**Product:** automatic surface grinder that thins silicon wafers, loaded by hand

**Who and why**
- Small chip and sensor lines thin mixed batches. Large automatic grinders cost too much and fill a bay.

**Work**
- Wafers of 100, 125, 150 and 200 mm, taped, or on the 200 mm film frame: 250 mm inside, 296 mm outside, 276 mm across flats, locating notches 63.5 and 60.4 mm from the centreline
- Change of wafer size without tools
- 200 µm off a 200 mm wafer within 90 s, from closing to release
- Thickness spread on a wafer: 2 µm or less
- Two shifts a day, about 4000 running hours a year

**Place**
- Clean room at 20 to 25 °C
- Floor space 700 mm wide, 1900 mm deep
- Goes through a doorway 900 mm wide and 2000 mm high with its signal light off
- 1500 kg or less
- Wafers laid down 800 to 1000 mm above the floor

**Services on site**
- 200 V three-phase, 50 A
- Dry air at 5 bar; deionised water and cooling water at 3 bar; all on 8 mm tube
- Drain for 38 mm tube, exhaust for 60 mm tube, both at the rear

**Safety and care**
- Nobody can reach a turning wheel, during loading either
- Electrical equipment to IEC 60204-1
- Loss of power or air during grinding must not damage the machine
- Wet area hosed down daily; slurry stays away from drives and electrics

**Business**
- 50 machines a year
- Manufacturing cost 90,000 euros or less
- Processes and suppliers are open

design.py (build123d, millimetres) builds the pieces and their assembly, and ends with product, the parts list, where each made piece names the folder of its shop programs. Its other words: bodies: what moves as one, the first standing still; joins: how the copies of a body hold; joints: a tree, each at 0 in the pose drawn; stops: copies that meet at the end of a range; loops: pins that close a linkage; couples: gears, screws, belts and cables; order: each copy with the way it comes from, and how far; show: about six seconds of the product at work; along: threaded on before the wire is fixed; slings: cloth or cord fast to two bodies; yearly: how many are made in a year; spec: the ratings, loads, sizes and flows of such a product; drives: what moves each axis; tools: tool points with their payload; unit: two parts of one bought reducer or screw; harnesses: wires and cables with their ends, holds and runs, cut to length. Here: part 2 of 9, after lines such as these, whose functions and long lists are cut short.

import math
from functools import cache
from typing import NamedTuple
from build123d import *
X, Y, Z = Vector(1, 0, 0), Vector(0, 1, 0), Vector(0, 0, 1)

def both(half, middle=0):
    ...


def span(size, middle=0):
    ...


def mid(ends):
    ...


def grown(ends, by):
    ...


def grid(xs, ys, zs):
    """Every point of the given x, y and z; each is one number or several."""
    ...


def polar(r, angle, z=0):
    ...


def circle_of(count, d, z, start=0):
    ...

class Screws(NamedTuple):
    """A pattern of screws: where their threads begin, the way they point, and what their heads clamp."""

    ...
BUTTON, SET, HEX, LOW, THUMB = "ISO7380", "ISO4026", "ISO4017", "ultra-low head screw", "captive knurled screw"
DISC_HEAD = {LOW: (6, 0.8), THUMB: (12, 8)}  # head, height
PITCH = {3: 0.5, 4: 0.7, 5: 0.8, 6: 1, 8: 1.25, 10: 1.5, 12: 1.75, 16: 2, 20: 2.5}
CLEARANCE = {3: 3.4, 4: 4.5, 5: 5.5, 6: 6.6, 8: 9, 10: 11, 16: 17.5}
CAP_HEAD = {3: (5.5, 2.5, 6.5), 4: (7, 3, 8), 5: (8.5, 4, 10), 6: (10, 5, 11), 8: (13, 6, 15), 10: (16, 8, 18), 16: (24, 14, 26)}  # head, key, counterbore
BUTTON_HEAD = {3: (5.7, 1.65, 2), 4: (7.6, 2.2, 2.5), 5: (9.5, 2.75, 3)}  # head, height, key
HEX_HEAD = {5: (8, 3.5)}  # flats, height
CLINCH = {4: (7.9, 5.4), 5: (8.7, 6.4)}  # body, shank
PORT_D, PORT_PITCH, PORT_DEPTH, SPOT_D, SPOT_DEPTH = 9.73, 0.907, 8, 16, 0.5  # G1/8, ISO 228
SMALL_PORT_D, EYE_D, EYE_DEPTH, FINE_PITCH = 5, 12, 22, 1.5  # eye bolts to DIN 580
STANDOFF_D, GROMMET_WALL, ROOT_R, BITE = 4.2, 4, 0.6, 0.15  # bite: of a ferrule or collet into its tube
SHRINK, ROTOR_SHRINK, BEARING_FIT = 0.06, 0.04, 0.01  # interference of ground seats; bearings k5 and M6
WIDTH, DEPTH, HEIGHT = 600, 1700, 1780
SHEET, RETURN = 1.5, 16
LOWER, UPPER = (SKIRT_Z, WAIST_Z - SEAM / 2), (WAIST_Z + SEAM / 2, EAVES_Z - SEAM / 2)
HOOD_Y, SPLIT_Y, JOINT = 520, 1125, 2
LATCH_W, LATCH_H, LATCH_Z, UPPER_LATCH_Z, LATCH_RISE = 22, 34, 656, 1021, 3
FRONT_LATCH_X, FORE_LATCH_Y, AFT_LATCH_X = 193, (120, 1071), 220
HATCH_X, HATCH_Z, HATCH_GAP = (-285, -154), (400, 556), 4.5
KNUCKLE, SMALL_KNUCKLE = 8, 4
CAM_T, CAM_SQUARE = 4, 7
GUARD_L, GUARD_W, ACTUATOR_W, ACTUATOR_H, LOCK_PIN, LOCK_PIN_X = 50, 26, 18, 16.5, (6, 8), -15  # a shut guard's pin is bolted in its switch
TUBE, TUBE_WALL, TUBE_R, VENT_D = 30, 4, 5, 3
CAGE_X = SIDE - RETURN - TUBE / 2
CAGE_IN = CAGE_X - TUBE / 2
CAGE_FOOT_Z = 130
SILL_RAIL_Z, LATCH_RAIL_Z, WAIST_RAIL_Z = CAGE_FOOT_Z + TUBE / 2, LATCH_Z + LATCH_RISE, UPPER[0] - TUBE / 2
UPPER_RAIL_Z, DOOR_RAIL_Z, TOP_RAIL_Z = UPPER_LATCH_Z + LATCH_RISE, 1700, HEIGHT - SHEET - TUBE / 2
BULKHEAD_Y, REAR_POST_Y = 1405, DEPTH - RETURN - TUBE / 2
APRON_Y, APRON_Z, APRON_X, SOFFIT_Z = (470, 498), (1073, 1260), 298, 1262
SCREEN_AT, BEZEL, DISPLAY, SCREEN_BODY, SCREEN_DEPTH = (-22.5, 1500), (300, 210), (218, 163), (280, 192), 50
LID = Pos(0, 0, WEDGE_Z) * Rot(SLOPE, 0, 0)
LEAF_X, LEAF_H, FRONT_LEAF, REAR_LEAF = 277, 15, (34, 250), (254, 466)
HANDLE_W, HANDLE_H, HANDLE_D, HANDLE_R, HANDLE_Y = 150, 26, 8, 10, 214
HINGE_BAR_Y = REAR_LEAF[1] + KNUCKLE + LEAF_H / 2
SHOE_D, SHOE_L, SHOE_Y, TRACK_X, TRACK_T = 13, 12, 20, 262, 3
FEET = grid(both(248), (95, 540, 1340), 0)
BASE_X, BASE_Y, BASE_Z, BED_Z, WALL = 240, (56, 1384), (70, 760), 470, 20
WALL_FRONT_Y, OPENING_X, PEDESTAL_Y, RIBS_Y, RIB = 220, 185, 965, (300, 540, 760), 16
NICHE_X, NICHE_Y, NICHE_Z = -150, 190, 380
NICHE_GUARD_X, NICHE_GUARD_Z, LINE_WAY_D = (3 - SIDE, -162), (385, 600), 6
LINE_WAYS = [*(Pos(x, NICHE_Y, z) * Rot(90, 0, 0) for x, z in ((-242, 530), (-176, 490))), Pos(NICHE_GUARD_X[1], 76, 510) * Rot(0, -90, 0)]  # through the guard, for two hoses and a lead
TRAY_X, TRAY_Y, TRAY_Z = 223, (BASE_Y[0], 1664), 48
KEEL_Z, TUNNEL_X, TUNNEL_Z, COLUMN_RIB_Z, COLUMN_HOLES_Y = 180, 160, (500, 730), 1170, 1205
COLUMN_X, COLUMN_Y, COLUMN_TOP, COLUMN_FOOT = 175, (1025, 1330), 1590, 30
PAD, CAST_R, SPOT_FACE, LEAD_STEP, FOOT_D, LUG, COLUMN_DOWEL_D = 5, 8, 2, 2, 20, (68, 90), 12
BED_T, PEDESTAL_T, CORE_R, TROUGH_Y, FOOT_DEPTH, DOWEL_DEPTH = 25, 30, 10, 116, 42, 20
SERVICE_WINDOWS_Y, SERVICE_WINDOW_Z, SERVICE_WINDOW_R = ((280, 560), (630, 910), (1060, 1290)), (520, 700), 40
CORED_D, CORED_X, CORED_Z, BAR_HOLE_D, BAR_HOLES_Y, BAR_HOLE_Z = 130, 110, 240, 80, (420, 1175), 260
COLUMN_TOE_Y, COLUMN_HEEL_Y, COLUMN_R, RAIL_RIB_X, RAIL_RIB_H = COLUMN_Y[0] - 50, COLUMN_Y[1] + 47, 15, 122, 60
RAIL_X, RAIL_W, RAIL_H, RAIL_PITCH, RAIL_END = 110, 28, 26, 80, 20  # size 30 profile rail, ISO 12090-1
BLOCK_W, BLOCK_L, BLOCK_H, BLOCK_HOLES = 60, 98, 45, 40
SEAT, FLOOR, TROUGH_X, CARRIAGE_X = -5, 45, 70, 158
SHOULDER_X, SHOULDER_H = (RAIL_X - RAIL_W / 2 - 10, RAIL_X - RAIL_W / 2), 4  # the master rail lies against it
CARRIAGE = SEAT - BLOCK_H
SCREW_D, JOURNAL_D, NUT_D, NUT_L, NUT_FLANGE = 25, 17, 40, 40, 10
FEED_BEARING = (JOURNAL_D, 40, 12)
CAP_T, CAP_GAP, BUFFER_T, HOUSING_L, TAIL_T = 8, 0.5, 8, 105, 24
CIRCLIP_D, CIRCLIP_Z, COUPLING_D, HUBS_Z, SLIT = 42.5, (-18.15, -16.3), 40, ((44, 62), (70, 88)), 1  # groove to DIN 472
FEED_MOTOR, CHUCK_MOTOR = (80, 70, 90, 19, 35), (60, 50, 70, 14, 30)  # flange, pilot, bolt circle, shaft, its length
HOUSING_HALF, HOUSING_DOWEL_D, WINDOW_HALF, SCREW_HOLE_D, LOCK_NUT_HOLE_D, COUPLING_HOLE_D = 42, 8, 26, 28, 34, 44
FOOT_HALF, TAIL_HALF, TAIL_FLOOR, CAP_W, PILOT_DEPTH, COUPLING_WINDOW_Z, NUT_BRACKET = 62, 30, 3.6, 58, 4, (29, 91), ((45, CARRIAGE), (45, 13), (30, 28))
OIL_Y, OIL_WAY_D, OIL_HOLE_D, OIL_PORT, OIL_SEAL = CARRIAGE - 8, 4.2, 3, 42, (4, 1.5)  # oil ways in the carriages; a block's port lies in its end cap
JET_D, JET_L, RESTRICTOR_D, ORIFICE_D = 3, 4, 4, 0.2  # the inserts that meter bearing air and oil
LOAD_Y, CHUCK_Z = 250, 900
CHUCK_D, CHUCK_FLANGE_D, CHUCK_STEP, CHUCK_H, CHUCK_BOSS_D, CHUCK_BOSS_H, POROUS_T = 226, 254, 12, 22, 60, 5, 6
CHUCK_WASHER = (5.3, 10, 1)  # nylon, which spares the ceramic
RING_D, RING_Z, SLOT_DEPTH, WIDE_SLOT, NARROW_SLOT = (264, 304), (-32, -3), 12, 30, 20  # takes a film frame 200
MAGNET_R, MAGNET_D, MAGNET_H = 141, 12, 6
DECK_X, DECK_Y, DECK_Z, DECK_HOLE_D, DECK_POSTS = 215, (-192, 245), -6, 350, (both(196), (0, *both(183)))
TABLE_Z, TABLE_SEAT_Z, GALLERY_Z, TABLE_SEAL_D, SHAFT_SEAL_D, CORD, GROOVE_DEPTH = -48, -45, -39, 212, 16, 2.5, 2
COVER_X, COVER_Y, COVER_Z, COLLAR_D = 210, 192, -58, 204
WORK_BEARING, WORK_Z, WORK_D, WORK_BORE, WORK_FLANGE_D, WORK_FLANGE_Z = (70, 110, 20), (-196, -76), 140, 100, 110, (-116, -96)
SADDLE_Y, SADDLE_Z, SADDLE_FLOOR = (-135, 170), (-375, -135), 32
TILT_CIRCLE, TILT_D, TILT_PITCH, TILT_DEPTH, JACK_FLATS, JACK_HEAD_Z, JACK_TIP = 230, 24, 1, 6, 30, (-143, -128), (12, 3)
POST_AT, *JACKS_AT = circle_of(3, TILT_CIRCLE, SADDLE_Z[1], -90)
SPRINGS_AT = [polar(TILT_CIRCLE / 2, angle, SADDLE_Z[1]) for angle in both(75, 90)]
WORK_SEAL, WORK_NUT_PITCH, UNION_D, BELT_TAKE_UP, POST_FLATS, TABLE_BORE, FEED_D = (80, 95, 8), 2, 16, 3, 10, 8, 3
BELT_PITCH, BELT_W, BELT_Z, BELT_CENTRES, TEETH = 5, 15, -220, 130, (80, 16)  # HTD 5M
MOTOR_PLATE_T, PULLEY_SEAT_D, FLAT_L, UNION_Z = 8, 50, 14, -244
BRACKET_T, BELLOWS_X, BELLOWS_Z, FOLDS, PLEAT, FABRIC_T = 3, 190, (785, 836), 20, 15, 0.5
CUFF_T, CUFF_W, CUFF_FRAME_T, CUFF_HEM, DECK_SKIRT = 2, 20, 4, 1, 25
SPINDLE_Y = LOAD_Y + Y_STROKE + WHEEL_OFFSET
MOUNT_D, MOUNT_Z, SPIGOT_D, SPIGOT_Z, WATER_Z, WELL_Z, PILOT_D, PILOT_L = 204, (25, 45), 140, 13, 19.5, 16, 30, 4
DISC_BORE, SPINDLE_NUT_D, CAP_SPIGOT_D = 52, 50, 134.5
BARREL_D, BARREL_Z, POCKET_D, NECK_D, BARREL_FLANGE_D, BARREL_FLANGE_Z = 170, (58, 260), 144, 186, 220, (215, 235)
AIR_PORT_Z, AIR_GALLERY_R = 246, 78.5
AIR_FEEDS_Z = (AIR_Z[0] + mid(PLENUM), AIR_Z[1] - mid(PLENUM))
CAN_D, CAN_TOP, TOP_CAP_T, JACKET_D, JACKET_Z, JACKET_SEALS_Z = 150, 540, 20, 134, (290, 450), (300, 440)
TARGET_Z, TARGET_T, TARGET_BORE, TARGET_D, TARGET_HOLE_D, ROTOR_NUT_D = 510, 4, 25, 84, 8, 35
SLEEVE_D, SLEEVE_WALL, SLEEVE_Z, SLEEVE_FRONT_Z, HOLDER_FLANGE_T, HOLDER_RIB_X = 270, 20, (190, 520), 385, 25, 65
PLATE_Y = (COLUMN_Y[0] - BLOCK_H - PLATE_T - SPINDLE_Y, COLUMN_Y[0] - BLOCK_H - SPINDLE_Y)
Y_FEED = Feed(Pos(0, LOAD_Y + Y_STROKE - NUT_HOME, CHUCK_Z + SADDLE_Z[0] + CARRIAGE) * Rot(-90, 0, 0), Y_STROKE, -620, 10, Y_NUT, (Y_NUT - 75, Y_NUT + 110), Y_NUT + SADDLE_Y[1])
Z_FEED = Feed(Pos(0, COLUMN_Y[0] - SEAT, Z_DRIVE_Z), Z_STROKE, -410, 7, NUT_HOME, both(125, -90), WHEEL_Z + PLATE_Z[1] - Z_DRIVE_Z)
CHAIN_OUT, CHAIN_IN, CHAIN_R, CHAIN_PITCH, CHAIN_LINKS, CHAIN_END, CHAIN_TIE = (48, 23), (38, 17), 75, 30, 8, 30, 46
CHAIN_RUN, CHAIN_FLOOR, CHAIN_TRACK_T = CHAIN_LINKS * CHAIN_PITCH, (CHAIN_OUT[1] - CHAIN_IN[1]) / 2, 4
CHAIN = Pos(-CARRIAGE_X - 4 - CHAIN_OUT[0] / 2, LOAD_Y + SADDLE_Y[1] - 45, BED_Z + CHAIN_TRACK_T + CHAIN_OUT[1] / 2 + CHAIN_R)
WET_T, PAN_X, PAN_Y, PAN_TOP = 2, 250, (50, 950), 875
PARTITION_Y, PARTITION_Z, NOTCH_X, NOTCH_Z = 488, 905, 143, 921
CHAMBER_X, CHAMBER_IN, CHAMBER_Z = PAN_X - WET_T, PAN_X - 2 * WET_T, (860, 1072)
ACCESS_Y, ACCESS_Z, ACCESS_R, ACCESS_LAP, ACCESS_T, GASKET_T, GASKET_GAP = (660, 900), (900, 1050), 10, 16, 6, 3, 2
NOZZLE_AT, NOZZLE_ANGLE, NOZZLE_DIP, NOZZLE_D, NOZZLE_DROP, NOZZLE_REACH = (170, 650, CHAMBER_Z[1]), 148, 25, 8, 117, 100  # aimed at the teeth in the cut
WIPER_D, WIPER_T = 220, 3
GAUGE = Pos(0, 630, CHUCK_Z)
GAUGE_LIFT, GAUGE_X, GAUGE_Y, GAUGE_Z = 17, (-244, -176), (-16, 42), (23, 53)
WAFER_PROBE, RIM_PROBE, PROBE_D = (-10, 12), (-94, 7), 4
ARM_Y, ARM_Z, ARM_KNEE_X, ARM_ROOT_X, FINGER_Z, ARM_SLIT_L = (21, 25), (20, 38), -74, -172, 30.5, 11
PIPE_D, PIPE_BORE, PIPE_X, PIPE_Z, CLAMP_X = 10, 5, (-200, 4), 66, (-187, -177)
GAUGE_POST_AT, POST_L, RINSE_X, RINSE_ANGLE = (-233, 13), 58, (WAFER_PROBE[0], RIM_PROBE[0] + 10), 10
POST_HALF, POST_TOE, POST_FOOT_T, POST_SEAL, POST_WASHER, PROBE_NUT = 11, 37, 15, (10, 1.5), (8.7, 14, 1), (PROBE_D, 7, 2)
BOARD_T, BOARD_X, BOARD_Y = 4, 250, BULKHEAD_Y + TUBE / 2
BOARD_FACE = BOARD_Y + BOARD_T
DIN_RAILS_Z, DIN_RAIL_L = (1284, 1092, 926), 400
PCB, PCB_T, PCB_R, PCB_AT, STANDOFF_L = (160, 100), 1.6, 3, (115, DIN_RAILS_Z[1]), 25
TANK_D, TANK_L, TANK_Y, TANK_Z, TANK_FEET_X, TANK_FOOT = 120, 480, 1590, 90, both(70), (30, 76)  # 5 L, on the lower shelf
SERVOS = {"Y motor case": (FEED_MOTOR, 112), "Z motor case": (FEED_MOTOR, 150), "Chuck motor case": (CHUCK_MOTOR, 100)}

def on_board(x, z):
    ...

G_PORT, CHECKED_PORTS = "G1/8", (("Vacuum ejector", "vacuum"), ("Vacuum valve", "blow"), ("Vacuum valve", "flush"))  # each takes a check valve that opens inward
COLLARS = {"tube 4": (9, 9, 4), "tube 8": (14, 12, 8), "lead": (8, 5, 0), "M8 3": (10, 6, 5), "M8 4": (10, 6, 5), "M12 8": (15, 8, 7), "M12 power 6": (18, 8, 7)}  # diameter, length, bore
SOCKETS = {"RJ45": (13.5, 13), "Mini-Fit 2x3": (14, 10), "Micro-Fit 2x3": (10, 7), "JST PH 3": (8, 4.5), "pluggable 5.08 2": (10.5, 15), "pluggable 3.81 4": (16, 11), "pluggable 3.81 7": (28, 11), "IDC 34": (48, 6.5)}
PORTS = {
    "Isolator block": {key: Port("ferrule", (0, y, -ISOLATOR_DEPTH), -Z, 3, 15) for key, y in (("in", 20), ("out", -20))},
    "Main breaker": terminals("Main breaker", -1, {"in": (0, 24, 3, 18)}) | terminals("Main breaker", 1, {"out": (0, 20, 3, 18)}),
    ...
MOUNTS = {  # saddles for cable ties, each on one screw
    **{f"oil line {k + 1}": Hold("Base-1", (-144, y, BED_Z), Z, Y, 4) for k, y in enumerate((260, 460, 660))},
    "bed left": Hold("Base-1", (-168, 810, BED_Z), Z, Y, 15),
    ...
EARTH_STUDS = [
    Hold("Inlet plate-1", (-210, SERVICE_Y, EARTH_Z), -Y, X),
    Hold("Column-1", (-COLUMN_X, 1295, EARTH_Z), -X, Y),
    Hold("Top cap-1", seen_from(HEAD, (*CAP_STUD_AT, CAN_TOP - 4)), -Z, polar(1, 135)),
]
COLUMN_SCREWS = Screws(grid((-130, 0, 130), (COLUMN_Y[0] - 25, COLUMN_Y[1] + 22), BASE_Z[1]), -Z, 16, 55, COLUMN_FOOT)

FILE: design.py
COLUMN_DOWELS = [Vector(65, COLUMN_Y[0] - 25, BASE_Z[1] - DOWEL_DEPTH), Vector(-65, COLUMN_Y[1] + 22, BASE_Z[1] - DOWEL_DEPTH)]
CAGE_SCREWS = Screws([Vector(math.copysign(CAGE_X, p.X), p.Y + 30, CAGE_FOOT_Z) for p in FEET], -Z, 8, 45, TUBE)
LUBRICATOR = Pos(-204, 122, NICHE_Z)
LUBRICATOR_SCREWS = Screws(grid(0, both(54), 0), -Z, 6, 12, 3)
PUMP_PORTS = Screws(grid(both(28), 36, 60), -Z, SMALL_PORT_D, 4, 0)
NICHE_SCREWS = Screws(grid(-182, NICHE_Y, (400, 455)), Y, 5, 12, 2 * SHEET, BUTTON)
TRAY_SCREWS = Screws(grid(both(TRAY_X + 8), (170, 760, 1260), BASE_Z[0]), Z, 5, 10, SHEET, BUTTON)
BLOCK_SCREWS = Screws(grid(span(BLOCK_HOLES), CARRIAGE, span(BLOCK_HOLES)), Y, 8, 20, 12)
HOUSING_SCREWS = Screws(grid(both(52), FLOOR, (15, HOUSING_L - 15)), Y, 8, 35, 20)
HOUSING_DOWELS = grid(both(52), FLOOR, HOUSING_L / 2)
OIL_PLUG = Screws([Vector(0, 0, 0)], -Z, SMALL_PORT_D, 6, 0, SET)
TAIL_SCREWS = Screws(grid(both(52), FLOOR, -TAIL_T / 2), Y, 8, 35, 20)
CAP_SCREWS = Screws(grid(both(22), both(22), 0), Z, 5, 16, CAP_T)
FEED_MOTOR_SCREWS = Screws(circle_of(4, FEED_MOTOR[2], 0, 45), -Z, 5, 16, 8)
COUPLING_SCREWS = Screws(grid(14, SLIT / 2, [mid(zs) for zs in HUBS_Z]), Y, 4, 16, 7)
SCREW_NUT_LOCK, WORK_NUT_LOCK, SPINDLE_NUT_LOCK, ROTOR_NUT_LOCK = (
    Screws([Vector(0, -bore / 2 - length, z)], Y, d, length, 0, SET)
    for bore, z, d, length in ((JOURNAL_D, 9, 4, 5), (WORK_BEARING[0], 7, 6, 10), (SPINDLE_NUT_D, 6.5, 5, 10), (ROTOR_NUT_D, 6.5, 5, 8)))
NUT_SCREWS = Screws([polar(25.5, a, -NUT_L / 2) for a in (30, 150, 210, 330)], Z, 6, 20, NUT_FLANGE)
BRACKET_SCREWS = Screws(grid(both(32), CARRIAGE, both(11)), Y, 8, 25, 12)
DOG_SCREWS = Screws(grid(CARRIAGE_X, CARRIAGE - 11, both(8)), -X, 4, 8, 2, BUTTON)
SENSOR_SCREWS = Screws(grid(both(9), 0, 9), Y, 3, 10, 4)
TIE_SCREW = Screws([Vector(0, 0, 0)], -Z, 5, 8, 2, BUTTON)
CHAIN_SCREWS = Screws(grid(both(12), 20, 0), -Z, 4, 6, CHAIN_FLOOR, BUTTON)
CHAIN_TRACK_SCREWS = Screws(grid(32, (20, CHAIN_RUN - 20), BED_Z - CHAIN.position.Z), -Z, 5, 12, CHAIN_TRACK_T)
CHAIN_BRACKET_SCREWS = Screws(grid(-CARRIAGE_X - CHAIN.position.X, (12, 34), CHAIN_R - 36), X, 5, 10, BRACKET_T)
TILT_SCREWS = Screws([POST_AT - Z * TILT_DEPTH, *SPRINGS_AT], -Z, 10, 60, WORK_FLANGE_Z[1] - SADDLE_Z[1] + TILT_DEPTH)
WORK_COVER_SCREWS = Screws(circle_of(6, 126, WORK_Z[1]), -Z, 5, 16, 8)
MOTOR_PLATE_SCREWS = Screws(circle_of(6, 126, WORK_Z[0]), Z, 5, 16, MOTOR_PLATE_T, HEX)  # a flat spanner reaches them over the pulley
CHUCK_MOTOR_AT = Pos(0, BELT_CENTRES, WORK_Z[0]) * Rot(0, 0, -90)
CHUCK_MOTOR_SCREWS = Screws(circle_of(4, CHUCK_MOTOR[2], 0, 45), -Z, 5, 16, 8)
PULLEY_SCREW = Screws([Vector(34, 0, -237)], -X, 6, 10, 0, SET)
PINION_SCREW = Screws([Vector(11.5, 0, -11)], -X, 4, 5, 0, SET)
STAY_SCREWS = Screws(grid(-60, both(12), SADDLE_Z[0] + SADDLE_FLOOR), -Z, 5, 12, BRACKET_T)
TABLE_SCREWS = Screws(circle_of(6, 90, TABLE_SEAT_Z, 30), -Z, 8, 25, 14)
COVER_BRACKETS = [Pos(0, SADDLE_Y[0], 0), Pos(0, SADDLE_Y[1], 0) * Rot(0, 0, 180)]
COVER_BRACKET_SCREWS = Screws(grid(both(130), 0, SADDLE_Z[1] - 13), Y, 6, 12, BRACKET_T)
COVER_SCREWS = Screws(grid(both(170), 16, COVER_Z - WET_T), -Z, 4, 6, WET_T, BUTTON)
DECK_POST_SCREWS = Screws(grid(*DECK_POSTS, COVER_Z), Z, 3, 8, WET_T, BUTTON)
HOLDER_SCREWS = Screws(grid(both(146), PLATE_Y[0], (250, 310, 400, 460)), Y, 10, 45, HOLDER_FLANGE_T)
HOSE_STAY_SCREWS = Screws(grid(0, (17, 33), 0), -Z, 5, 12, BRACKET_T)
SPINDLE_SCREWS = Screws(circle_of(6, 202, BARREL_FLANGE_Z[0], 30), -Z, 8, 35, 20)
NOSE_COVER_SCREWS = Screws(circle_of(6, 2 * AIR_GALLERY_R, BARREL_Z[0], 30), Z, 4, 10, 3.5)
CAN_SCREWS = Screws(circle_of(6, 168, BARREL_Z[1], 30), -Z, 6, 20, 12)
TOP_CAP_SCREWS = Screws(circle_of(6, 142, CAN_TOP), -Z, 4, 30, TOP_CAP_T)
MOUNT_SCREWS = Screws(circle_of(6, 56, MOUNT_Z[1], 30), Z, 8, 35, 23)
WHEEL_SCREWS = Screws(circle_of(6, 170, MOUNT_Z[0], 30), Z, 6, 20, 10)
# The rotor is balanced in two planes by set screws, which are moved from hole to hole or changed for longer ones
MOUNT_TRIM = [Screws([way * MOUNT_D / 2 + Z * mid(MOUNT_Z)], -way, 5, 6, 0, SET) for way in circle_of(12, 2, 0, 15)]
TARGET_TRIM = Screws(circle_of(8, 51, TARGET_Z + TARGET_T, 22.5), -Z, 4, 4, 0, SET)
TARGET_SCREW = Screws([Vector(TARGET_BORE / 2 + 8, 0, TARGET_Z + 9)], -X, 4, 8, 0, SET)
FEED_PLUGS = Screws(grid(BARREL_D / 2, 0, AIR_FEEDS_Z), -X, 5, 4, -0.5, SET)  # sunk, as the wiper runs over them
GALLERY_PLUG = Screws([Vector(AIR_GALLERY_R, 0, BARREL_Z[1])], -Z, 6, 6, 0, SET)
PAN_SCREWS = Screws(grid(both(212), (260, 860), BASE_Z[1]), -Z, 6, 16, WET_T + 1.6)
PAN_CUFF_SCREWS = Screws(grid(both(150) + both(50), CUFF_T, BELLOWS_Z[1] - CUFF_W / 2 - CUFF_HEM), Y, 4, 8, WET_T + CUFF_T, BUTTON)
TABLE_CUFF_SCREWS = PAN_CUFF_SCREWS._replace(grip=BRACKET_T + CUFF_T)
CHAMBER_SCREWS = Screws(grid(CHAMBER_IN, both(170), CHAMBER_Z[0] + 7.5), -X, 4, 8, 2 * WET_T, BUTTON)
CHAMBER_SIDES = [Pos(0, 720, 0), Pos(0, 720, 0) * Rot(0, 0, 180)]
WIPER = Pos(0, SPINDLE_Y, CHAMBER_Z[1])
WIPER_SCREWS = Screws(circle_of(4, 204, -WET_T, 45), -Z, 4, 10, WIPER_T + 2 * WET_T, BUTTON)
ACCESS_SCREWS = Screws(grid(CHAMBER_IN, grown(ACCESS_Y, ACCESS_LAP / 2), both(55, mid(ACCESS_Z))), -X, 4, 12, ACCESS_T + GASKET_GAP + WET_T, THUMB)
CHAMBER_NUTS = (WIPER_SCREWS.on(WIPER), ACCESS_SCREWS, *(CHAMBER_SCREWS.on(side) for side in CHAMBER_SIDES))
GAUGE_POST_SCREWS = Screws(grid(-207, both(18, GAUGE_POST_AT[1]), BASE_Z[1] - CHUCK_Z), -Z, 8, 30, POST_WASHER[2] + POST_FOOT_T + WET_T)
LIFT_PORTS = Screws(grid((-232, -212), GAUGE_Y[1], GAUGE_Z[0] + 7), -Y, SMALL_PORT_D, 4, 0)  # air for the wafer's probe and the rim's
GAUGE_SCREWS = Screws(grid(GAUGE_POST_AT[0], both(10, GAUGE_POST_AT[1]), GAUGE_Z[0]), -Z, 4, 40, GAUGE_Z[1] - GAUGE_Z[0])
SILL_SCREWS = Screws(grid(both(CAGE_X), (120, 420), UPPER[0] + SHEET), Z, 5, 35, TUBE + SHEET)
CONSOLE_SCREWS = Screws(grid(both(CAGE_X), HOOD_Y - SHEET, (1330, 1640)), -Y, 5, 35, TUBE + SHEET)
APRON_SCREWS = Screws(grid(both(CAGE_X), HOOD_Y - 2 * SHEET, both(55, mid(APRON_Z))), -Y, 5, 35, TUBE + 2 * SHEET)
SCREEN_SCREWS = Screws(grid(SCREEN_BODY[0] / 2 - 14, both(60), -SCREEN_DEPTH), Z, 4, 8, SHEET, BUTTON)
HANDLE_SCREWS = Screws(grid(span(HANDLE_W), HANDLE_Y, 0), Z, 4, 8, SHEET, BUTTON)
SHOE_SCREWS = Screws([Vector(0, 0, 0)], Z, 3, 8, SHEET, BUTTON)
HINGE_BAR_SCREWS = Screws(grid(both(270), HINGE_BAR_Y, -LEAF_H), Z, 4, 8, TRACK_T, BUTTON)
GUARD_SCREWS = Screws(grid((5, 18), 0, 0), Z, 4, 20, 17)
GUARD_AT = (611.5, DOOR_RAIL_Z - TUBE / 2)
GUARD_MOUTHS = [Pos(LOCK_PIN_X, 0, 0), Pos(LOCK_PIN_X, -GUARD_W / 2, -9) * Rot(90, 0, 0)]  # for the lid's pin and a door's
GUARDS = [LID * Pos(265, 225, -LEAF_H - TRACK_T), *(Pos(side * CAGE_X, *GUARD_AT) * Rot(0, 0, side * 90) * Pos(-mid(GUARD_SCREWS.at)) for side in (1, -1))]
CAM_SCREW = Screws([Vector(0, 0, -RETURN - TUBE - CAM_T + 0.5)], Z, 5, 8, 0.5, BUTTON)
LATCH_SCREW = Screws([Vector(0, RETURN, LATCH_RISE)], Y, 5, 8, SHEET)
ROOF_SCREWS = Screws(grid(both(CAGE_X), (760, 1180, 1600), HEIGHT - SHEET), -Z, 5, 8, SHEET, BUTTON)
TOWER_SCREWS = Screws(circle_of(3, 44, -SHEET), -Z, 4, 10, 5 + SHEET, BUTTON)
FAN_SCREWS = Screws(grid(span(105), span(105), 0), Z, 4, 8, 4, BUTTON)
ELECTRIC_BOARD_SCREWS = Screws(grid(both(FRONT_LATCH_X), BOARD_Y, (WAIST_RAIL_Z, TOP_RAIL_Z)), -Y, 5, 10, BOARD_T)
FLUID_BOARD_SCREWS = Screws(grid(both(FRONT_LATCH_X), BOARD_Y, (SILL_RAIL_Z, LATCH_RAIL_Z)), -Y, 5, 10, BOARD_T)
DIN_RAIL_SCREWS = Screws(grid(span(DIN_RAIL_L - 16), 0, 0), -Y, 5, 6, 1, BUTTON)
PCB_SCREWS = Screws(grid(span(PCB[0] - 10), span(PCB[1] - 10), 0), -Z, 3, 8, PCB_T, BUTTON)
INTERFACE = on_board(*PCB_AT) * Pos(0, STANDOFF_L - BOARD_T, 0) * Rot(-90, 0, 180)
SHELF_Y = (BOARD_FACE + 8, REAR_POST_Y - TUBE / 2 - 10)
SHELF_SCREWS = Screws(grid(both(CAGE_X), both(70, mid(SHELF_Y)), 0), -Z, 5, 8, SHEET, BUTTON)
SHELVES = [Pos(0, 0, z + TUBE / 2) for z in (SILL_RAIL_Z, WAIST_RAIL_Z)]
TANK = SHELVES[0] * Pos(0, TANK_Y, SHEET)
TANK_SCREWS = Screws(grid(TANK_FEET_X, both(28), 0), Z, 6, 12, SHEET)


def mount_screws(copy):
    """Of the tie mounts and earth studs on one piece."""
    return [TIE_SCREW.on(hold.place) for hold in (*MOUNTS.values(), *EARTH_STUDS) if hold.on == copy]


def unit_screws(units):
    return Screws([p for places, _, h, _ in units.values() for x, z in places for p in grid(x, BOARD_FACE, both(h / 2 + 7, z))], -Y, 5, 6, 2, BUTTON)


CHUCK_SCREWS = Screws(circle_of(12, 240, -CHUCK_H, -9), -Z, 5, 20, CHUCK_H - CHUCK_STEP + CHUCK_WASHER[2], BUTTON)
RING_SCREWS = Screws([polar(MAGNET_R, a, RING_Z[0]) for a in (105, 165, 285, 345)], -Z, 5, 30, 22)
SLOT_SCREWS = Screws(circle_of(2, 2 * MAGNET_R, RING_Z[0], 45), -Z, 5, 20, 12)
FRAME_STOP_SCREWS = Screws(grid(both(29), 145, RING_Z[1]), -Z, 3, 6, 1, LOW)  # their heads stay 1.2 under the chuck's face
DECK_SCREWS = Screws(grid(*DECK_POSTS, DECK_Z - SHEET), -Z, 3, 8, SHEET, BUTTON)
SPLASH_SCREWS = Screws(grid(both(137), PARTITION_Y + WET_T, (926, 1030)) + grid(both(90), PARTITION_Y + WET_T, 1030), Y, 5, 10, 3 * WET_T, BUTTON)
ARM_SCREWS = Screws(grid(ARM_ROOT_X, 30, (22, 31)), -X, 3, 6, 3)
PIPE_CLAMP_SCREWS = Screws(grid(mid(CLAMP_X), (9, 16), GAUGE_Z[1]), -Z, 3, 25, 19)
PIPE_SCREW = Screws([Vector(mid(CLAMP_X), 0, PIPE_Z + PIPE_D / 2 + 5)], -Z, 4, 6, 1)
PIPE_PLUG = Screws([Vector(PIPE_X[1], 0, 0)], -X, 6, 6, 0, SET)
PROBE_SCREW = Screws([Vector(WAFER_PROBE[0] - 6, WAFER_PROBE[1] + SLIT / 2, 34)], Y, 3, 8, 4)

# Features

ADD, CUT = Mode.ADD, Mode.SUBTRACT
FRAMES = {"x": (Plane.YZ, X), "y": (Plane.XZ, Y), "z": (Plane.XY, Z)}


def outline(points):
    """A sketch through (u, v) or (u, v, corner radius)."""
    with BuildSketch() as sketch:
        Polygon(*[p[:2] for p in points], align=None)
        for radius in sorted({p[2] for p in points if len(p) > 2 and p[2]}):
            rounded = [p[:2] for p in points if p[2:] == (radius,)]
            fillet([v for v in sketch.vertices() if any(math.dist(p, (v.X, v.Y)) < 1e-5 for p in rounded)], radius)
    return sketch.sketch


def oblong(us, vs, r=0):
    return [(us[0], vs[0], r), (us[1], vs[0], r), (us[1], vs[1], r), (us[0], vs[1], r)]


def hexagon(flats):
    return [(p.X, p.Y) for p in circle_of(6, flats / math.cos(math.radians(30)), 0)]


def mirrored(half):
    """A whole outline from its right half."""
    return half + [(-p[0], *p[1:]) for p in reversed(half)]


def prism(axis, profile, ends, mode=ADD):
    """Extrudes a profile along an axis; it lies in (y, z), (x, z) or (x, y)."""
    plane, way = FRAMES[axis]
    sketch = outline(profile) if isinstance(profile, list) else profile
    extrude(Pos(way * min(ends)) * (plane * sketch), abs(ends[1] - ends[0]), dir=way, mode=mode)


def block(xs, ys, zs, mode=ADD):
    with Locations((mid(xs), mid(ys), mid(zs))):
        Box(*(abs(b - a) for a, b in (xs, ys, zs)), mode=mode)


def turned(profile, mode=ADD):
    """Revolves a profile of (radius, z) about z."""
    revolve(Plane.XZ * outline(profile), Axis.Z, mode=mode)


def sleeve(bore, d, zs, mode=ADD):
    turned(oblong((bore / 2, d / 2), zs), mode)


def stepped(bore, start, steps):
    """A shaft from z = start through steps of (diameter, the z where it ends)."""
    starts = [start] + [z for _, z in steps]
    turned([(bore / 2, start), *(p for (d, z1), z0 in zip(steps, starts) for p in ((d / 2, z0), (d / 2, z1))), (bore / 2, starts[-1])])


def lathed(start, outside, inside=(), edge=1, root=0):
    """A turned body from z = start, outside and inside in steps of (diameter, the z where it ends).
    Every proud edge has a chamfer: edge, or its step's third number. Hollow corners have the radius root."""
    def corners(steps):
        starts = [start] + [step[1] for step in steps]
        return [(Vector(d / 2, z), own[0] if own else edge) for (d, z1, *own), z0 in zip(steps, starts) for z in (z0, z1)]

    ring, profile = corners(outside) + corners(inside or [(0, outside[-1][1])])[::-1], []
    for (before, _), (p, size), (after, _) in zip(ring[-1:] + ring, ring, ring[1:] + ring[:1]):
        proud = p.X > 0 and (p - before).cross(after - p).Z > 0
        profile += [(p + (q - p) * min(1, size / (q - p).length), 0) for q in (before, after)] if proud else [(p, root if p.X else 0)]
    turned([(p.X, p.Y, radius) for (p, radius), (before, _) in zip(profile, profile[-1:] + profile) if p != before])


def cored(axis, profile, ends):
    """A room in a casting: a prism whose ends are rounded too."""
    with BuildPart() as room:
        prism(axis, profile, ends)
        fillet(room.faces().filter_by(Axis((0, 0, 0), FRAMES[axis][1])).edges(), CAST_R)
    add(room.part, mode=CUT)


def pointing(points, way):
    return [Location(Plane(Vector(p), z_dir=way)) for p in points]


def rods(points, way, d, length, mode=ADD):
    with Locations(*pointing(points, way)):
        Cylinder(d / 2, length, align=(Align.CENTER, Align.CENTER, Align.MIN), mode=mode)


def drill(points, way, d, depth):
    rods(points, way, d, depth, CUT)


def lead_in(points, way, d, size=0.5):
    """Chamfers the mouths of holes."""
    with Locations(*pointing(points, way)):
        Cone(d / 2 + size, d / 2, size, align=(Align.CENTER, Align.CENTER, Align.MIN), mode=CUT)


def blind_thread(points, way, d, depth, pitch=None):
    """The core hole goes two pitches deeper than the tap."""
    pitch = pitch or PITCH[d]
    drill(points, way, d, depth)
    drill(points, way, round(d - pitch, 1), depth + math.ceil(2 * pitch))


def tap(screws, through=0):
    """Tapped holes: through so much metal, or blind, with room under the screw."""
    if through:
        drill(screws.at, screws.way, screws.d, through)
    else:
        blind_thread(screws.at, screws.way, screws.d, math.ceil(screws.length - screws.grip + 1.5 * PITCH[screws.d]))


def clear(screws, sunk=0):
    """Clearance holes, with counterbores if the heads are sunk."""
    drill(screws.at, -screws.way, CLEARANCE[screws.d], screws.grip)
    if sunk:
        drill([p - screws.way * screws.grip for p in screws.at], -screws.way, CAP_HEAD[screws.d][2], sunk)


def seal_seats(points, way, bore, cord):
    """Recesses for O-rings round the holes in a face; each ring is squeezed by a fifth."""
    drill(points, way, bore + 2 * cord, 0.8 * cord)


def sockets(name):
    """The ports of a unit: collars for hoses, leads and round plugs, holes for wires, recesses for housings."""
    for port in PORTS[name].values():
        with Locations(Plane(port.at, x_dir=port.row, z_dir=port.out)):
            if port.by in COLLARS:
                d, length, bore = COLLARS[port.by]
                rods([-Z], Z, d, length + 1)
                if bore:
                    drill([Z * length], -Z, bore, length)
            elif port.by == G_PORT:
                drill([(0, 0, 0)], -Z, PORT_D, PORT_DEPTH)
            elif port.poles:
                drill([X * (k - (port.poles - 1) / 2) * port.pitch for k in range(port.poles)], -Z, min(port.pitch - 1.5, 8), 8)
            else:
                block(*(span(size) for size in SOCKETS[port.by]), (-3, 0), CUT)


def clinch_holes(screws, t=SHEET):
    drill(screws.at, -screws.way, CLINCH[screws.d][1], t)


def folded(axis, path, ends, t=SHEET):
    """Sheet bent along a path, lying to its left. The inner radius is t, or a point's third number."""
    points = [Vector(*p[:2]) for p in path]
    ways = [(b - a).normalized() for a, b in zip(points, points[1:])]
    near, far = [], []
    for given, p, before, after in zip(path, points, ways[:1] + ways, ways + ways[-1:]):
        q = p + Z.cross(before + after) * (t / (1 + before.dot(after)))
        inner, turn = given[2] if len(given) > 2 else t, round(before.cross(after).Z, 6)
        radii = (inner + t, inner) if turn > 0 else (inner, inner + t) if turn < 0 else (0, 0)
        near.append((p.X, p.Y, radii[0]))
        far.append((q.X, q.Y, radii[1]))
    prism(axis, near + far[::-1], ends)


def flange(start, end, out, up, leg, t=SHEET):
    """A square bend of inner radius t, beginning on the line start to end of the outer face."""
    profile = outline([(-t, 0), (2 * t, 0, 2 * t), (2 * t, leg), (t, leg), (t, t, t), (-t, t)])
    extrude(Plane(start, x_dir=out, z_dir=out.cross(up)) * profile, (end - start).length, dir=(end - start).normalized())


def tray(axis, face, depth, us, vs, t=SHEET, edges=(1, 1, 1, 1)):
    """A sheet with its edges (low u, high u, low v, high v) folded by depth along the axis."""
    plane, normal = FRAMES[axis]
    up = normal * math.copysign(1, depth)
    u0, u1, v0, v1 = (at + way * 2 * t * bent for at, way, bent in zip((*us, *vs), (1, -1, 1, -1), edges))
    prism(axis, oblong((u0, u1), (v0, v1)), (face, face + math.copysign(t, depth)))
    a, b, c, d = (normal * face + plane.x_dir * u + plane.y_dir * v for u in (u0, u1) for v in (v0, v1))
    for bent, start, end, out in zip(edges, (a, c, a, b), (b, d, c, d), (-plane.x_dir, plane.x_dir, -plane.y_dir, plane.y_dir)):
        if bent:
            flange(start, end, out, up, abs(depth), t)


def bent_rod(points, radius, d, bore=0):
    """Rod or tube through points, with one radius at every corner."""
    with BuildLine() as path:
        FilletPolyline(*points, radius=radius)
    with BuildSketch(Plane(points[0], z_dir=Vector(points[1]) - Vector(points[0]))) as stock:
        Circle(d / 2)
        if bore:
            Circle(bore / 2, mode=CUT)
    sweep(stock.sketch, path.wire())


# Standard parts


@cache
def make_screw(standard, d, length):
    with BuildPart() as screw:
        lead = min(0.12 * d, 0.6)
        shank = [(0, -length), (d / 2 - lead, -length), (d / 2, lead - length), (d / 2, 0)]
        if standard in (SET, HEX):
            high, key = 0, d / 2
            turned(shank + [(0, 0)])
        elif standard in DISC_HEAD:
            (head, high), key = DISC_HEAD[standard], d / 2
            turned(shank + [(head / 2, 0), (head / 2, high, 0.3), (0, high)])
            if standard == THUMB:
                drill(circle_of(12, head + 0.6, 0), Z, 1.6, high)
        elif standard == BUTTON:
            head, high, key = BUTTON_HEAD[d]
            with BuildSketch(Plane.XZ):
                with BuildLine():
                    Polyline((0.2 * head, high), (0, high), *shank, (head / 2, 0), (head / 2, 0.15 * high))
                    RadiusArc((head / 2, 0.15 * high), (0.2 * head, high), -0.7 * head)
                make_face()
            revolve(axis=Axis.Z)
        else:
            (head, key, _), high = CAP_HEAD[d], d
            turned(shank + [(head / 2, 0), (head / 2, 0.9 * d), (head / 2 - 0.1 * d, d), (0, d)])
        if standard == HEX:
            add(make_nut(0, *HEX_HEAD[d]))
        else:
            prism("z", hexagon(key), (high - 0.55 * (high or d), high), CUT)
    return screw.part


def make_nut(d, flats, high):
    with BuildPart() as nut:
        prism("z", hexagon(flats), (0, high))
        corner, bevel = 0.58 * flats, 0.05 * flats
        turned([(d / 2, 0), (flats / 2 - 0.1, 0), (corner, bevel), (corner, high - bevel), (flats / 2 - 0.1, high), (d / 2, high)], Mode.INTERSECT)
    return nut.part


def make_ring(bore, d, high):
    with BuildPart() as ring:
        sleeve(bore, d, (0, high))
    return ring.part


def make_slotted_nut(bore, d, nose, high, locks):
    """Its nose, at z = 0, bears on an inner ring alone; set screws lock it on the thread."""
    with BuildPart() as nut:
        turned([(bore / 2, 0), (nose / 2, 0), (d / 2, 2), (d / 2, high), (bore / 2, high)])
        with PolarLocations(d / 2, 4, 45):
            Box(4, 4, 2 * high, mode=CUT)
        drill([(0, -d / 2, locks.at[0].Z)], Y, locks.d, d)
    return nut.part


def make_clinch_nut(d):
    with BuildPart() as nut:
        stepped(d, -0.9, [(CLINCH[d][1], 0), (CLINCH[d][0], 2)])
    return nut.part


def make_dowel(d, length):
    with BuildPart() as dowel:
        sleeve(0, d, (0, length))
        chamfer(dowel.edges().filter_by(GeomType.CIRCLE), d / 10)
    return dowel.part


def make_shaft_seal(bore, d, wide):
    """Its open side, at z = wide, faces the wet."""
    with BuildPart() as seal:
        r, rim = bore / 2, d / 2
        turned([(r + 0.6, 0), (rim - 0.5, 0), (rim, 0.5), (rim, wide), (rim - 1.5, wide), (rim - 1.5, 1.5), (r + 2, 1.5), (r + 2, wide - 1.5), (r + 0.8, wide - 1.5), (r, wide - 2.5), (r, wide - 3.5)])
    return seal.part


def make_jet():
    with BuildPart() as jet:
        lathed(0, [(JET_D - 0.04, JET_L)], [(ORIFICE_D, 0.6, 0), (1.5, JET_L, 0)], 0.2)
    return jet.part


def make_oil_restrictor():
    with BuildPart() as restrictor:
        lathed(-JET_L, [(RESTRICTOR_D, 0)], [(1.5, -2.6, 0), (ORIFICE_D, 0, 0)], 0.4)
        prism("z", hexagon(2), (-2, 0), CUT)
    return restrictor.part


def make_o_ring(bore, cord=CORD):
    with BuildPart() as ring:
        Torus((bore + cord) / 2, cord / 2)
    return ring.part


def make_inner_ring(bore, d, wide):
    return make_ring(bore, bore + 0.32 * (d - bore), wide)


def make_outer_ring(bore, d, wide):
    return make_ring(bore + 0.32 * (d - bore) + 0.1, d, wide)

def make_hinge_leaf(length, knuckle, wide, angle, side, pinned):
    """Half of a continuous hinge along z. The leaf leaves at the angle, on the left (1) or right (-1) of the knuckle."""
    t, count = (1.5 if knuckle > SMALL_KNUCKLE else 1), 2 * round(length / 140) + 1
    pin, step = knuckle - 2 * t, length / count
    with BuildPart() as leaf:
        sleeve(0, knuckle, span(length))
        with Locations(Rot(0, 0, angle)):
            block((0, wide), (side * pin / 2, side * knuckle / 2), span(length))
            for k in range(pinned, count, 2):
                block(span(knuckle + 1), span(knuckle + 1), span(step + 0.2, (k + 0.5) * step - length / 2), CUT)
        sleeve(0, pin - 0.2 if pinned else pin - 0.1, span(length), ADD if pinned else CUT)
    return leaf.part


def make_small_fitting():
    with BuildPart() as fitting:
        lathed(-4, [(SMALL_PORT_D, 0), (7.8, 13), (6.5, 15)], [(2, 3), (4, 15)], 0.3)
        prism("z", hexagon(8), (0, 3))
        sleeve(0, 2, (0, 3), CUT)
    return fitting.part


def make_silencer():
    with BuildPart() as silencer:
        turned([(0, -6), (PORT_D / 2, -6), (PORT_D / 2, 0), (5.5, 4), (4, 18, 1.5), (0, 18)])
        prism("z", hexagon(13), (0, 4))
        sleeve(0, 5, (-6, 15), CUT)
    return silencer.part


def make_straight_fitting():
    with BuildPart() as fitting:
        stepped(0, -6, [(PORT_D, 0), (13.5, 20), (11, 23)])
        prism("z", hexagon(14), (0, 8))
        sleeve(0, 6, (-6, 6), CUT)
        sleeve(0, 8, (6, 23), CUT)
    return fitting.part


def make_elbow_fitting():
    """Its thread points to -x, its socket up."""
    with BuildPart() as fitting:
        rods([(-6, 0, 0)], X, PORT_D, 20)
        prism("x", hexagon(13), (0, 5))
        rods([(13, 0, -7)], Z, 14, 30)
        drill([(-6, 0, 0)], X, 5, 19)
        drill([(13, 0, -4)], Z, 8, 27)
    return fitting.part


def make_branch_elbow():
    """An elbow with a second, smaller socket beside the first."""
    x, y, z = PORTS["Air elbow"]["branch"].at
    with BuildPart() as fitting:
        add(make_elbow_fitting())
        rods([(x, y, -7)], Z, 10, z + 7)
        drill([(x, y, -4)], Z, 4, z + 4)
        drill([(x, 0, 0)], -Y, 2.5, -y)
    return fitting.part


def make_bulkhead_union(socket=8):
    with BuildPart() as union:
        stepped(0, -20, [(16, 0), (14, 16)])
        prism("z", hexagon(19), (0, 6))
        turned([(0, -20), (socket / 2, -20), (socket / 2, -4), (3, -4), (3, 0), (4, 0), (4, 16), (0, 16)], CUT)
    return union.part


def make_cap_nut():
    """On the lower end of a bulkhead union; its ferrule bites into the tube, which so keeps its aim."""
    with BuildPart() as nut:
        add(Pos(0, 0, -26) * make_nut(NOZZLE_D - BITE, 19, 15))
        sleeve(0, UNION_D, (-21, 0), CUT)
        sleeve(NOZZLE_D - BITE, NOZZLE_D + 3, (-21, -20))
    return nut.part


def make_gland(thread, flats, cable):
    with BuildPart() as gland:
        turned([(0, -10), (thread / 2, -10), (thread / 2, 8), (flats / 2 - 0.5, 8), (flats / 2 - 0.5, flats, 4), (0, flats)])
        prism("z", hexagon(flats), (0, 5))
        sleeve(0, cable, (-10, flats), CUT)
    return gland.part


def make_servo_case(name):
    """Its flange lies on z = 0, its two sockets face -y."""
    (square, pilot, circle, shaft, _), length = SERVOS[name]
    half, corner, pad = square / 2, 0.3 * square, 0.2 * square + 5
    with BuildPart() as case:
        prism("z", oblong(span(square), span(square), 4), (0, 8))
        prism("z", mirrored([(half - corner, -half), (half, corner - half), (half, half - corner), (half - corner, half)]), (8, length - 25))
        sleeve(0, square - 6, (length - 25, length))
        sleeve(0, pilot - 0.03, (-3, 0))
        for x, y, z in (port.at for port in PORTS[name].values()):
            prism("y", oblong(span(pad, x), span(pad, z), 3), (y, -10))
        sockets(name)
        drill(circle_of(4, circle, 0, 45), Z, CLEARANCE[5], 8)
        sleeve(0, shaft + 0.1, (-3, 30), CUT)
    return case.part


def make_servo_shaft(sizes):
    d, length = sizes[3:]
    with BuildPart() as shaft:
        sleeve(0, d, (-length, 30))
        block((d / 2 - 0.5, d), span(d), (-length, -6), CUT)
    return shaft.part


# Base and column


def feed_pads(feed):
    with Locations(feed.place):
        for xs, level, zs in feed.pads():
            block(xs, (level, level + 2 * PAD), zs)
        block(SHOULDER_X, (SEAT - SHOULDER_H, SEAT + 2 * PAD), feed.rail)


def feed_seats(feed):
    """The holes of one feed axis, in its casting."""
    tap(feed.rail_screws().on(feed.place))
    tap(HOUSING_SCREWS.on(feed.place))
    tap(TAIL_SCREWS.on(feed.at(feed.tail)))
    tap(SENSOR_SCREWS.on(*feed.sensors))
    with Locations(feed.place):
        drill(HOUSING_DOWELS, Y, HOUSING_DOWEL_D, 16)


def base_casting():
    """A ribbed bed between two side walls, and the pedestal of the column behind it."""
    inside, (bottom, top) = BASE_X - WALL, BASE_Z
    trough, below = Y_FEED.place.position.Z - FLOOR - PAD, bottom - WALL
    room = mirrored([(inside, below, CORE_R), (inside, BED_Z - BED_T, CORE_R), (TROUGH_X + WALL, BED_Z - BED_T, CORE_R), (TROUGH_X + WALL, trough - BED_T, CORE_R),
                     (RIB / 2, trough - BED_T, CORE_R), (RIB / 2, KEEL_Z, CAST_R / 2)])
    walls = [BASE_Y[0] + WALL, *(y for rib in RIBS_Y for y in span(RIB, rib)), PEDESTAL_Y]
    with BuildPart() as casting:
        prism("x", [(BASE_Y[0], bottom), (BASE_Y[1], bottom), (BASE_Y[1], top), (WALL_FRONT_Y, top), (WALL_FRONT_Y, BED_Z, WALL), (BASE_Y[0], BED_Z, CORE_R)], both(BASE_X))
        prism("z", oblong(both(BASE_X), BASE_Y, CAST_R), BASE_Z, Mode.INTERSECT)
        prism("y", mirrored([(inside, BED_Z, CORE_R), (inside, top - BED_T, CORE_R), (OPENING_X, top - BED_T, CORE_R / 2), (OPENING_X, top)]), (BASE_Y[0], PEDESTAL_Y), CUT)
        prism("y", oblong(both(TROUGH_X), (trough, BED_Z + 3 * WALL), CAST_R / 2), (TROUGH_Y, PEDESTAL_Y + WALL), CUT)
        for ends in zip(walls[::2], walls[1::2]):
            cored("y", room, ends)
        cored("z", oblong(both(inside), (PEDESTAL_Y + WALL, BASE_Y[1] - WALL), CORE_R), (below, top - PEDESTAL_T))
        # Niche for the lubricator, behind the hatch
        block((-inside, NICHE_X + WALL), (BASE_Y[0] + WALL, NICHE_Y + WALL), (NICHE_Z - WALL, BED_Z - WALL))
        block((-BASE_X, NICHE_X), (BASE_Y[0], NICHE_Y), (NICHE_Z, BED_Z), CUT)
        # Windows for service, cored holes in the ribs, and holes for the lifting bars
        for ys in SERVICE_WINDOWS_Y:
            prism("x", oblong(ys, SERVICE_WINDOW_Z, SERVICE_WINDOW_R), both(BASE_X), CUT)
        prism("y", oblong(both(TUNNEL_X), TUNNEL_Z, COLUMN_R), (PEDESTAL_Y, BASE_Y[1]), CUT)
        drill(grid(both(CORED_X), RIBS_Y[0] - RIB, CORED_Z), Y, CORED_D, BASE_Y[1])
        drill(grid(-BASE_X, BAR_HOLES_Y, BAR_HOLE_Z), X, BAR_HOLE_D, 2 * BASE_X)
        for foot in FEET:
            prism("z", oblong(span(LUG[0], foot.X), span(LUG[1], foot.Y), CAST_R), (bottom, CAGE_FOOT_Z))
        feed_pads(Y_FEED)
    return casting.part


def make_base():
    with BuildPart() as base:
        add(base_casting())
        blind_thread([foot + Z * BASE_Z[0] for foot in FEET], Z, FOOT_D, FOOT_DEPTH)
        feed_seats(Y_FEED)
        tap(COLUMN_SCREWS, through=PEDESTAL_T + CORE_R)
        drill([p - Z * 4 for p in COLUMN_DOWELS], Z, COLUMN_DOWEL_D, DOWEL_DEPTH + 4)
        for screws in (CAGE_SCREWS, PAN_SCREWS, GAUGE_POST_SCREWS.on(GAUGE), LUBRICATOR_SCREWS.on(LUBRICATOR), CHAIN_TRACK_SCREWS.on(CHAIN), NICHE_SCREWS, TRAY_SCREWS, *mount_screws("Base-1")):
            tap(screws)
    return base.part


def column_casting():
    """A box with a bulkhead at half height and a rib behind each rail."""
    face, back, foot = COLUMN_Y[0] + PAD, COLUMN_Y[1], BASE_Z[1]
    trough, inner, (rib_in, rib_out) = Z_FEED.place.position.Y + FLOOR + PAD, face + BED_T, span(RIB, RAIL_RIB_X)
    room = [(TROUGH_X + WALL, trough + BED_T, CORE_R), (TROUGH_X + WALL, inner, CORE_R), (rib_in, inner, CORE_R), (rib_in, inner + RAIL_RIB_H, CAST_R / 2),
            (rib_out, inner + RAIL_RIB_H, CAST_R / 2), (rib_out, inner, CORE_R), (COLUMN_X - WALL, inner, CORE_R), (COLUMN_X - WALL, back - WALL, CORE_R)]
    with BuildPart() as casting:
        prism("z", mirrored([(TROUGH_X, trough, CAST_R / 2), (TROUGH_X, face, CAST_R / 2), (COLUMN_X, face), (COLUMN_X, back, COLUMN_R)]), (foot, COLUMN_TOP))
        prism("z", oblong(both(COLUMN_X), (COLUMN_TOE_Y, COLUMN_HEEL_Y), COLUMN_R), (foot, foot + COLUMN_FOOT + SPOT_FACE))
        for zs in ((foot - WALL, COLUMN_RIB_Z), (COLUMN_RIB_Z + RIB, COLUMN_TOP - WALL)):
            cored("z", mirrored(room), zs)
            drill([(-COLUMN_X, COLUMN_HOLES_Y, mid(zs))], X, CORED_D, 2 * COLUMN_X)  # cored holes, which also take the sling
        drill([(0, COLUMN_HOLES_Y, foot)], Z, CORED_D, COLUMN_TOP - foot)
        feed_pads(Z_FEED)
    return casting.part


def make_column():
    with BuildPart() as column:
        add(column_casting())
        feed_seats(Z_FEED)
        clear(COLUMN_SCREWS, sunk=SPOT_FACE)
        drill(COLUMN_DOWELS, Z, COLUMN_DOWEL_D, DOWEL_DEPTH + COLUMN_FOOT + SPOT_FACE)
        for screws in mount_screws("Column-1"):
            tap(screws)
    return column.part


def make_foot():
    with BuildPart() as foot:
        turned([(0, 0), (32, 0, 2), (32, 11, 4), (14, 16), (10, 16), (10, 105), (0, 105)])
        prism("z", hexagon(24), (16, 28))
    return foot.part


def make_lubricator():
    with BuildPart() as pump:
        prism("z", oblong(span(76), span(124), 6), (0, 3))
        prism("z", oblong(span(76), span(88), 8), (3, 60))
        stepped(0, 60, [(72, 145), (40, 157)])
        clear(LUBRICATOR_SCREWS)
        tap(PUMP_PORTS)
        sockets("Lubricator")
    return pump.part


def line_ways(places):
    with Locations(*places):
        drill([(0, 0, 0)], Z, LINE_WAY_D + GROMMET_WALL, SHEET)


def make_niche_back():
    """With the side wall, it shuts the room behind the hatch off from the table's ways."""
    low, top = NICHE_GUARD_Z
    with BuildPart() as back:
        folded("x", [(NICHE_Y, low), (NICHE_Y, top), (RETURN + TUBE + 2, top)], (NICHE_GUARD_X[0], NICHE_GUARD_X[1] - 2))
        line_ways(LINE_WAYS[:2])
        clear(NICHE_SCREWS)
    return back.part


def make_niche_side():
    (low, top), x, front, bend = NICHE_GUARD_Z, NICHE_GUARD_X[1], 2 * SHEET, NICHE_Y - 3 * SHEET
    with BuildPart() as side:
        block((x - SHEET, x), (front, bend), (low, top - 2 * SHEET))
        flange(Vector(x, bend, low), Vector(x, bend, BED_Z), Y, -X, 32)
        flange(Vector(x, front, top - 2 * SHEET), Vector(x, RETURN + TUBE, top - 2 * SHEET), Z, -X, x + CAGE_IN - 2)
        prism("x", oblong((0, RETURN), span(42, mid(HATCH_Z) + 2), 2), (x - SHEET, x), CUT)  # for the hatch's catch
        line_ways(LINE_WAYS[2:])
        clear(NICHE_SCREWS)
    return side.part


def make_drip_tray():
    """Hangs under the base's open cores and the valves behind them, and holds 12 L. Its corners are welded"""
    top, (front, rear) = BASE_Z[0], grown(TRAY_Y, -2 * SHEET)
    with BuildPart() as drip:
        folded("y", mirrored([(-BASE_X, top - SHEET), (-TRAY_X, top - SHEET), (-TRAY_X, TRAY_Z)]), (front, rear))
        for y, out in ((front, -Y), (rear, Y)):
            flange(*grid(both(TRAY_X - 2 * SHEET), y, TRAY_Z), out, Z, top - TRAY_Z - 1)
        for foot in FEET:
            prism("z", oblong(span(40, foot.X), span(56, foot.Y), 3), (top - SHEET, top), CUT)
        clear(TRAY_SCREWS)
    return drip.part


# Feed drives


def rail_section(play=0):
    half, top = RAIL_W / 2 + play, SEAT - RAIL_H - play
    return mirrored([(half, SEAT), (half, SEAT - 9), (half - 4, SEAT - 13), (half - 4, SEAT - 16), (half, SEAT - 20), (half, top)])


def make_rail(feed):
    with BuildPart() as rail:
        prism("z", rail_section(), feed.rail)
        clear(feed.rail_screws(0), sunk=12)
    return rail.part


def make_block():
    with BuildPart() as carriage:
        block(span(BLOCK_W), (CARRIAGE, SEAT - 7), span(BLOCK_L - 28))
        block(span(BLOCK_W - 2), (CARRIAGE + 1, SEAT - 7), span(BLOCK_L))  # end caps with wipers
        rods([(0, CARRIAGE, OIL_PORT)], Y, 11, 2)
        prism("z", rail_section(0.04), span(BLOCK_L), CUT)
        drill([(0, CARRIAGE, OIL_PORT)], Y, OIL_HOLE_D, BLOCK_H - RAIL_H)
        seal_seats([(0, CARRIAGE, OIL_PORT)], Y, *OIL_SEAL)
        tap(BLOCK_SCREWS, through=10)
    return carriage.part


def make_ball_screw(feed):
    seat, pair = JOURNAL_D + BEARING_FIT, 2 * FEED_BEARING[2]
    with BuildPart() as screw:
        lathed(feed.tail - 18, [(seat, feed.tail - 4), (22, feed.tail), (SCREW_D, -14), (22, 0), (seat, pair - 1), (JOURNAL_D - 1.6, pair), (JOURNAL_D, 39), (14, 64)], edge=0.5)
    return screw.part


def make_ball_nut():
    with BuildPart() as nut:
        stepped(SCREW_D + 0.1, -NUT_L / 2 - NUT_FLANGE, [(62, -NUT_L / 2), (NUT_D - 0.04, NUT_L / 2)])
        block(span(62), span(48), span(2 * NUT_L), Mode.INTERSECT)
        drill([(0, 0, 0)], -Y, OIL_HOLE_D, NUT_D)
        clear(NUT_SCREWS)
    return nut.part


def make_nut_bracket():
    with BuildPart() as bracket:
        prism("z", mirrored([*NUT_BRACKET]), span(NUT_L))
        sleeve(0, NUT_D, span(NUT_L), CUT)
        lead_in([Z * -NUT_L / 2], Z, NUT_D)
        drill([Y * CARRIAGE], Y, OIL_HOLE_D, -CARRIAGE)
        seal_seats([Y * CARRIAGE], Y, *OIL_SEAL)
        tap(NUT_SCREWS)
        tap(BRACKET_SCREWS)
    return bracket.part


def pedestal(half, r=0):
    return mirrored([(half, -half, r / 2), (half, FLOOR - HOUSING_SCREWS.grip, r), (FOOT_HALF, FLOOR - HOUSING_SCREWS.grip), (FOOT_HALF, FLOOR)])


def make_drive_housing():
    """Holds the screw's paired bearings and the motor in line; the coupling is reached through its window.
    The bearings stand proud of its end, so that the cap clamps their outer rings."""
    _, seat, wide = FEED_BEARING
    with BuildPart() as housing:
        prism("z", pedestal(HOUSING_HALF), (CAP_GAP, HOUSING_L))
        prism("y", oblong(both(WINDOW_HALF), COUPLING_WINDOW_Z, 11), (-HOUSING_HALF, WINDOW_HALF), CUT)
        sleeve(0, seat, (0, 2 * wide), CUT)
        sleeve(0, LOCK_NUT_HOLE_D, (0, mid(COUPLING_WINDOW_Z)), CUT)
        sleeve(0, COUPLING_HOLE_D, (mid(COUPLING_WINDOW_Z), HOUSING_L), CUT)
        sleeve(0, FEED_MOTOR[1], (HOUSING_L - PILOT_DEPTH, HOUSING_L), CUT)
        lead_in([Z * CAP_GAP], Z, seat)
        lead_in([Z * HOUSING_L], -Z, FEED_MOTOR[1])
        drill(HOUSING_DOWELS, -Y, HOUSING_DOWEL_D, HOUSING_SCREWS.grip)
        clear(HOUSING_SCREWS)
        tap(CAP_SCREWS)
        tap(FEED_MOTOR_SCREWS.on(Pos(0, 0, HOUSING_L)))
    return housing.part


def make_bearing_cap():
    with BuildPart() as cap:
        prism("z", oblong(span(CAP_W), span(CAP_W), 6), (-CAP_T, 0))
        sleeve(0, SCREW_HOLE_D, (-CAP_T, 0), CUT)
        clear(CAP_SCREWS)
    return cap.part
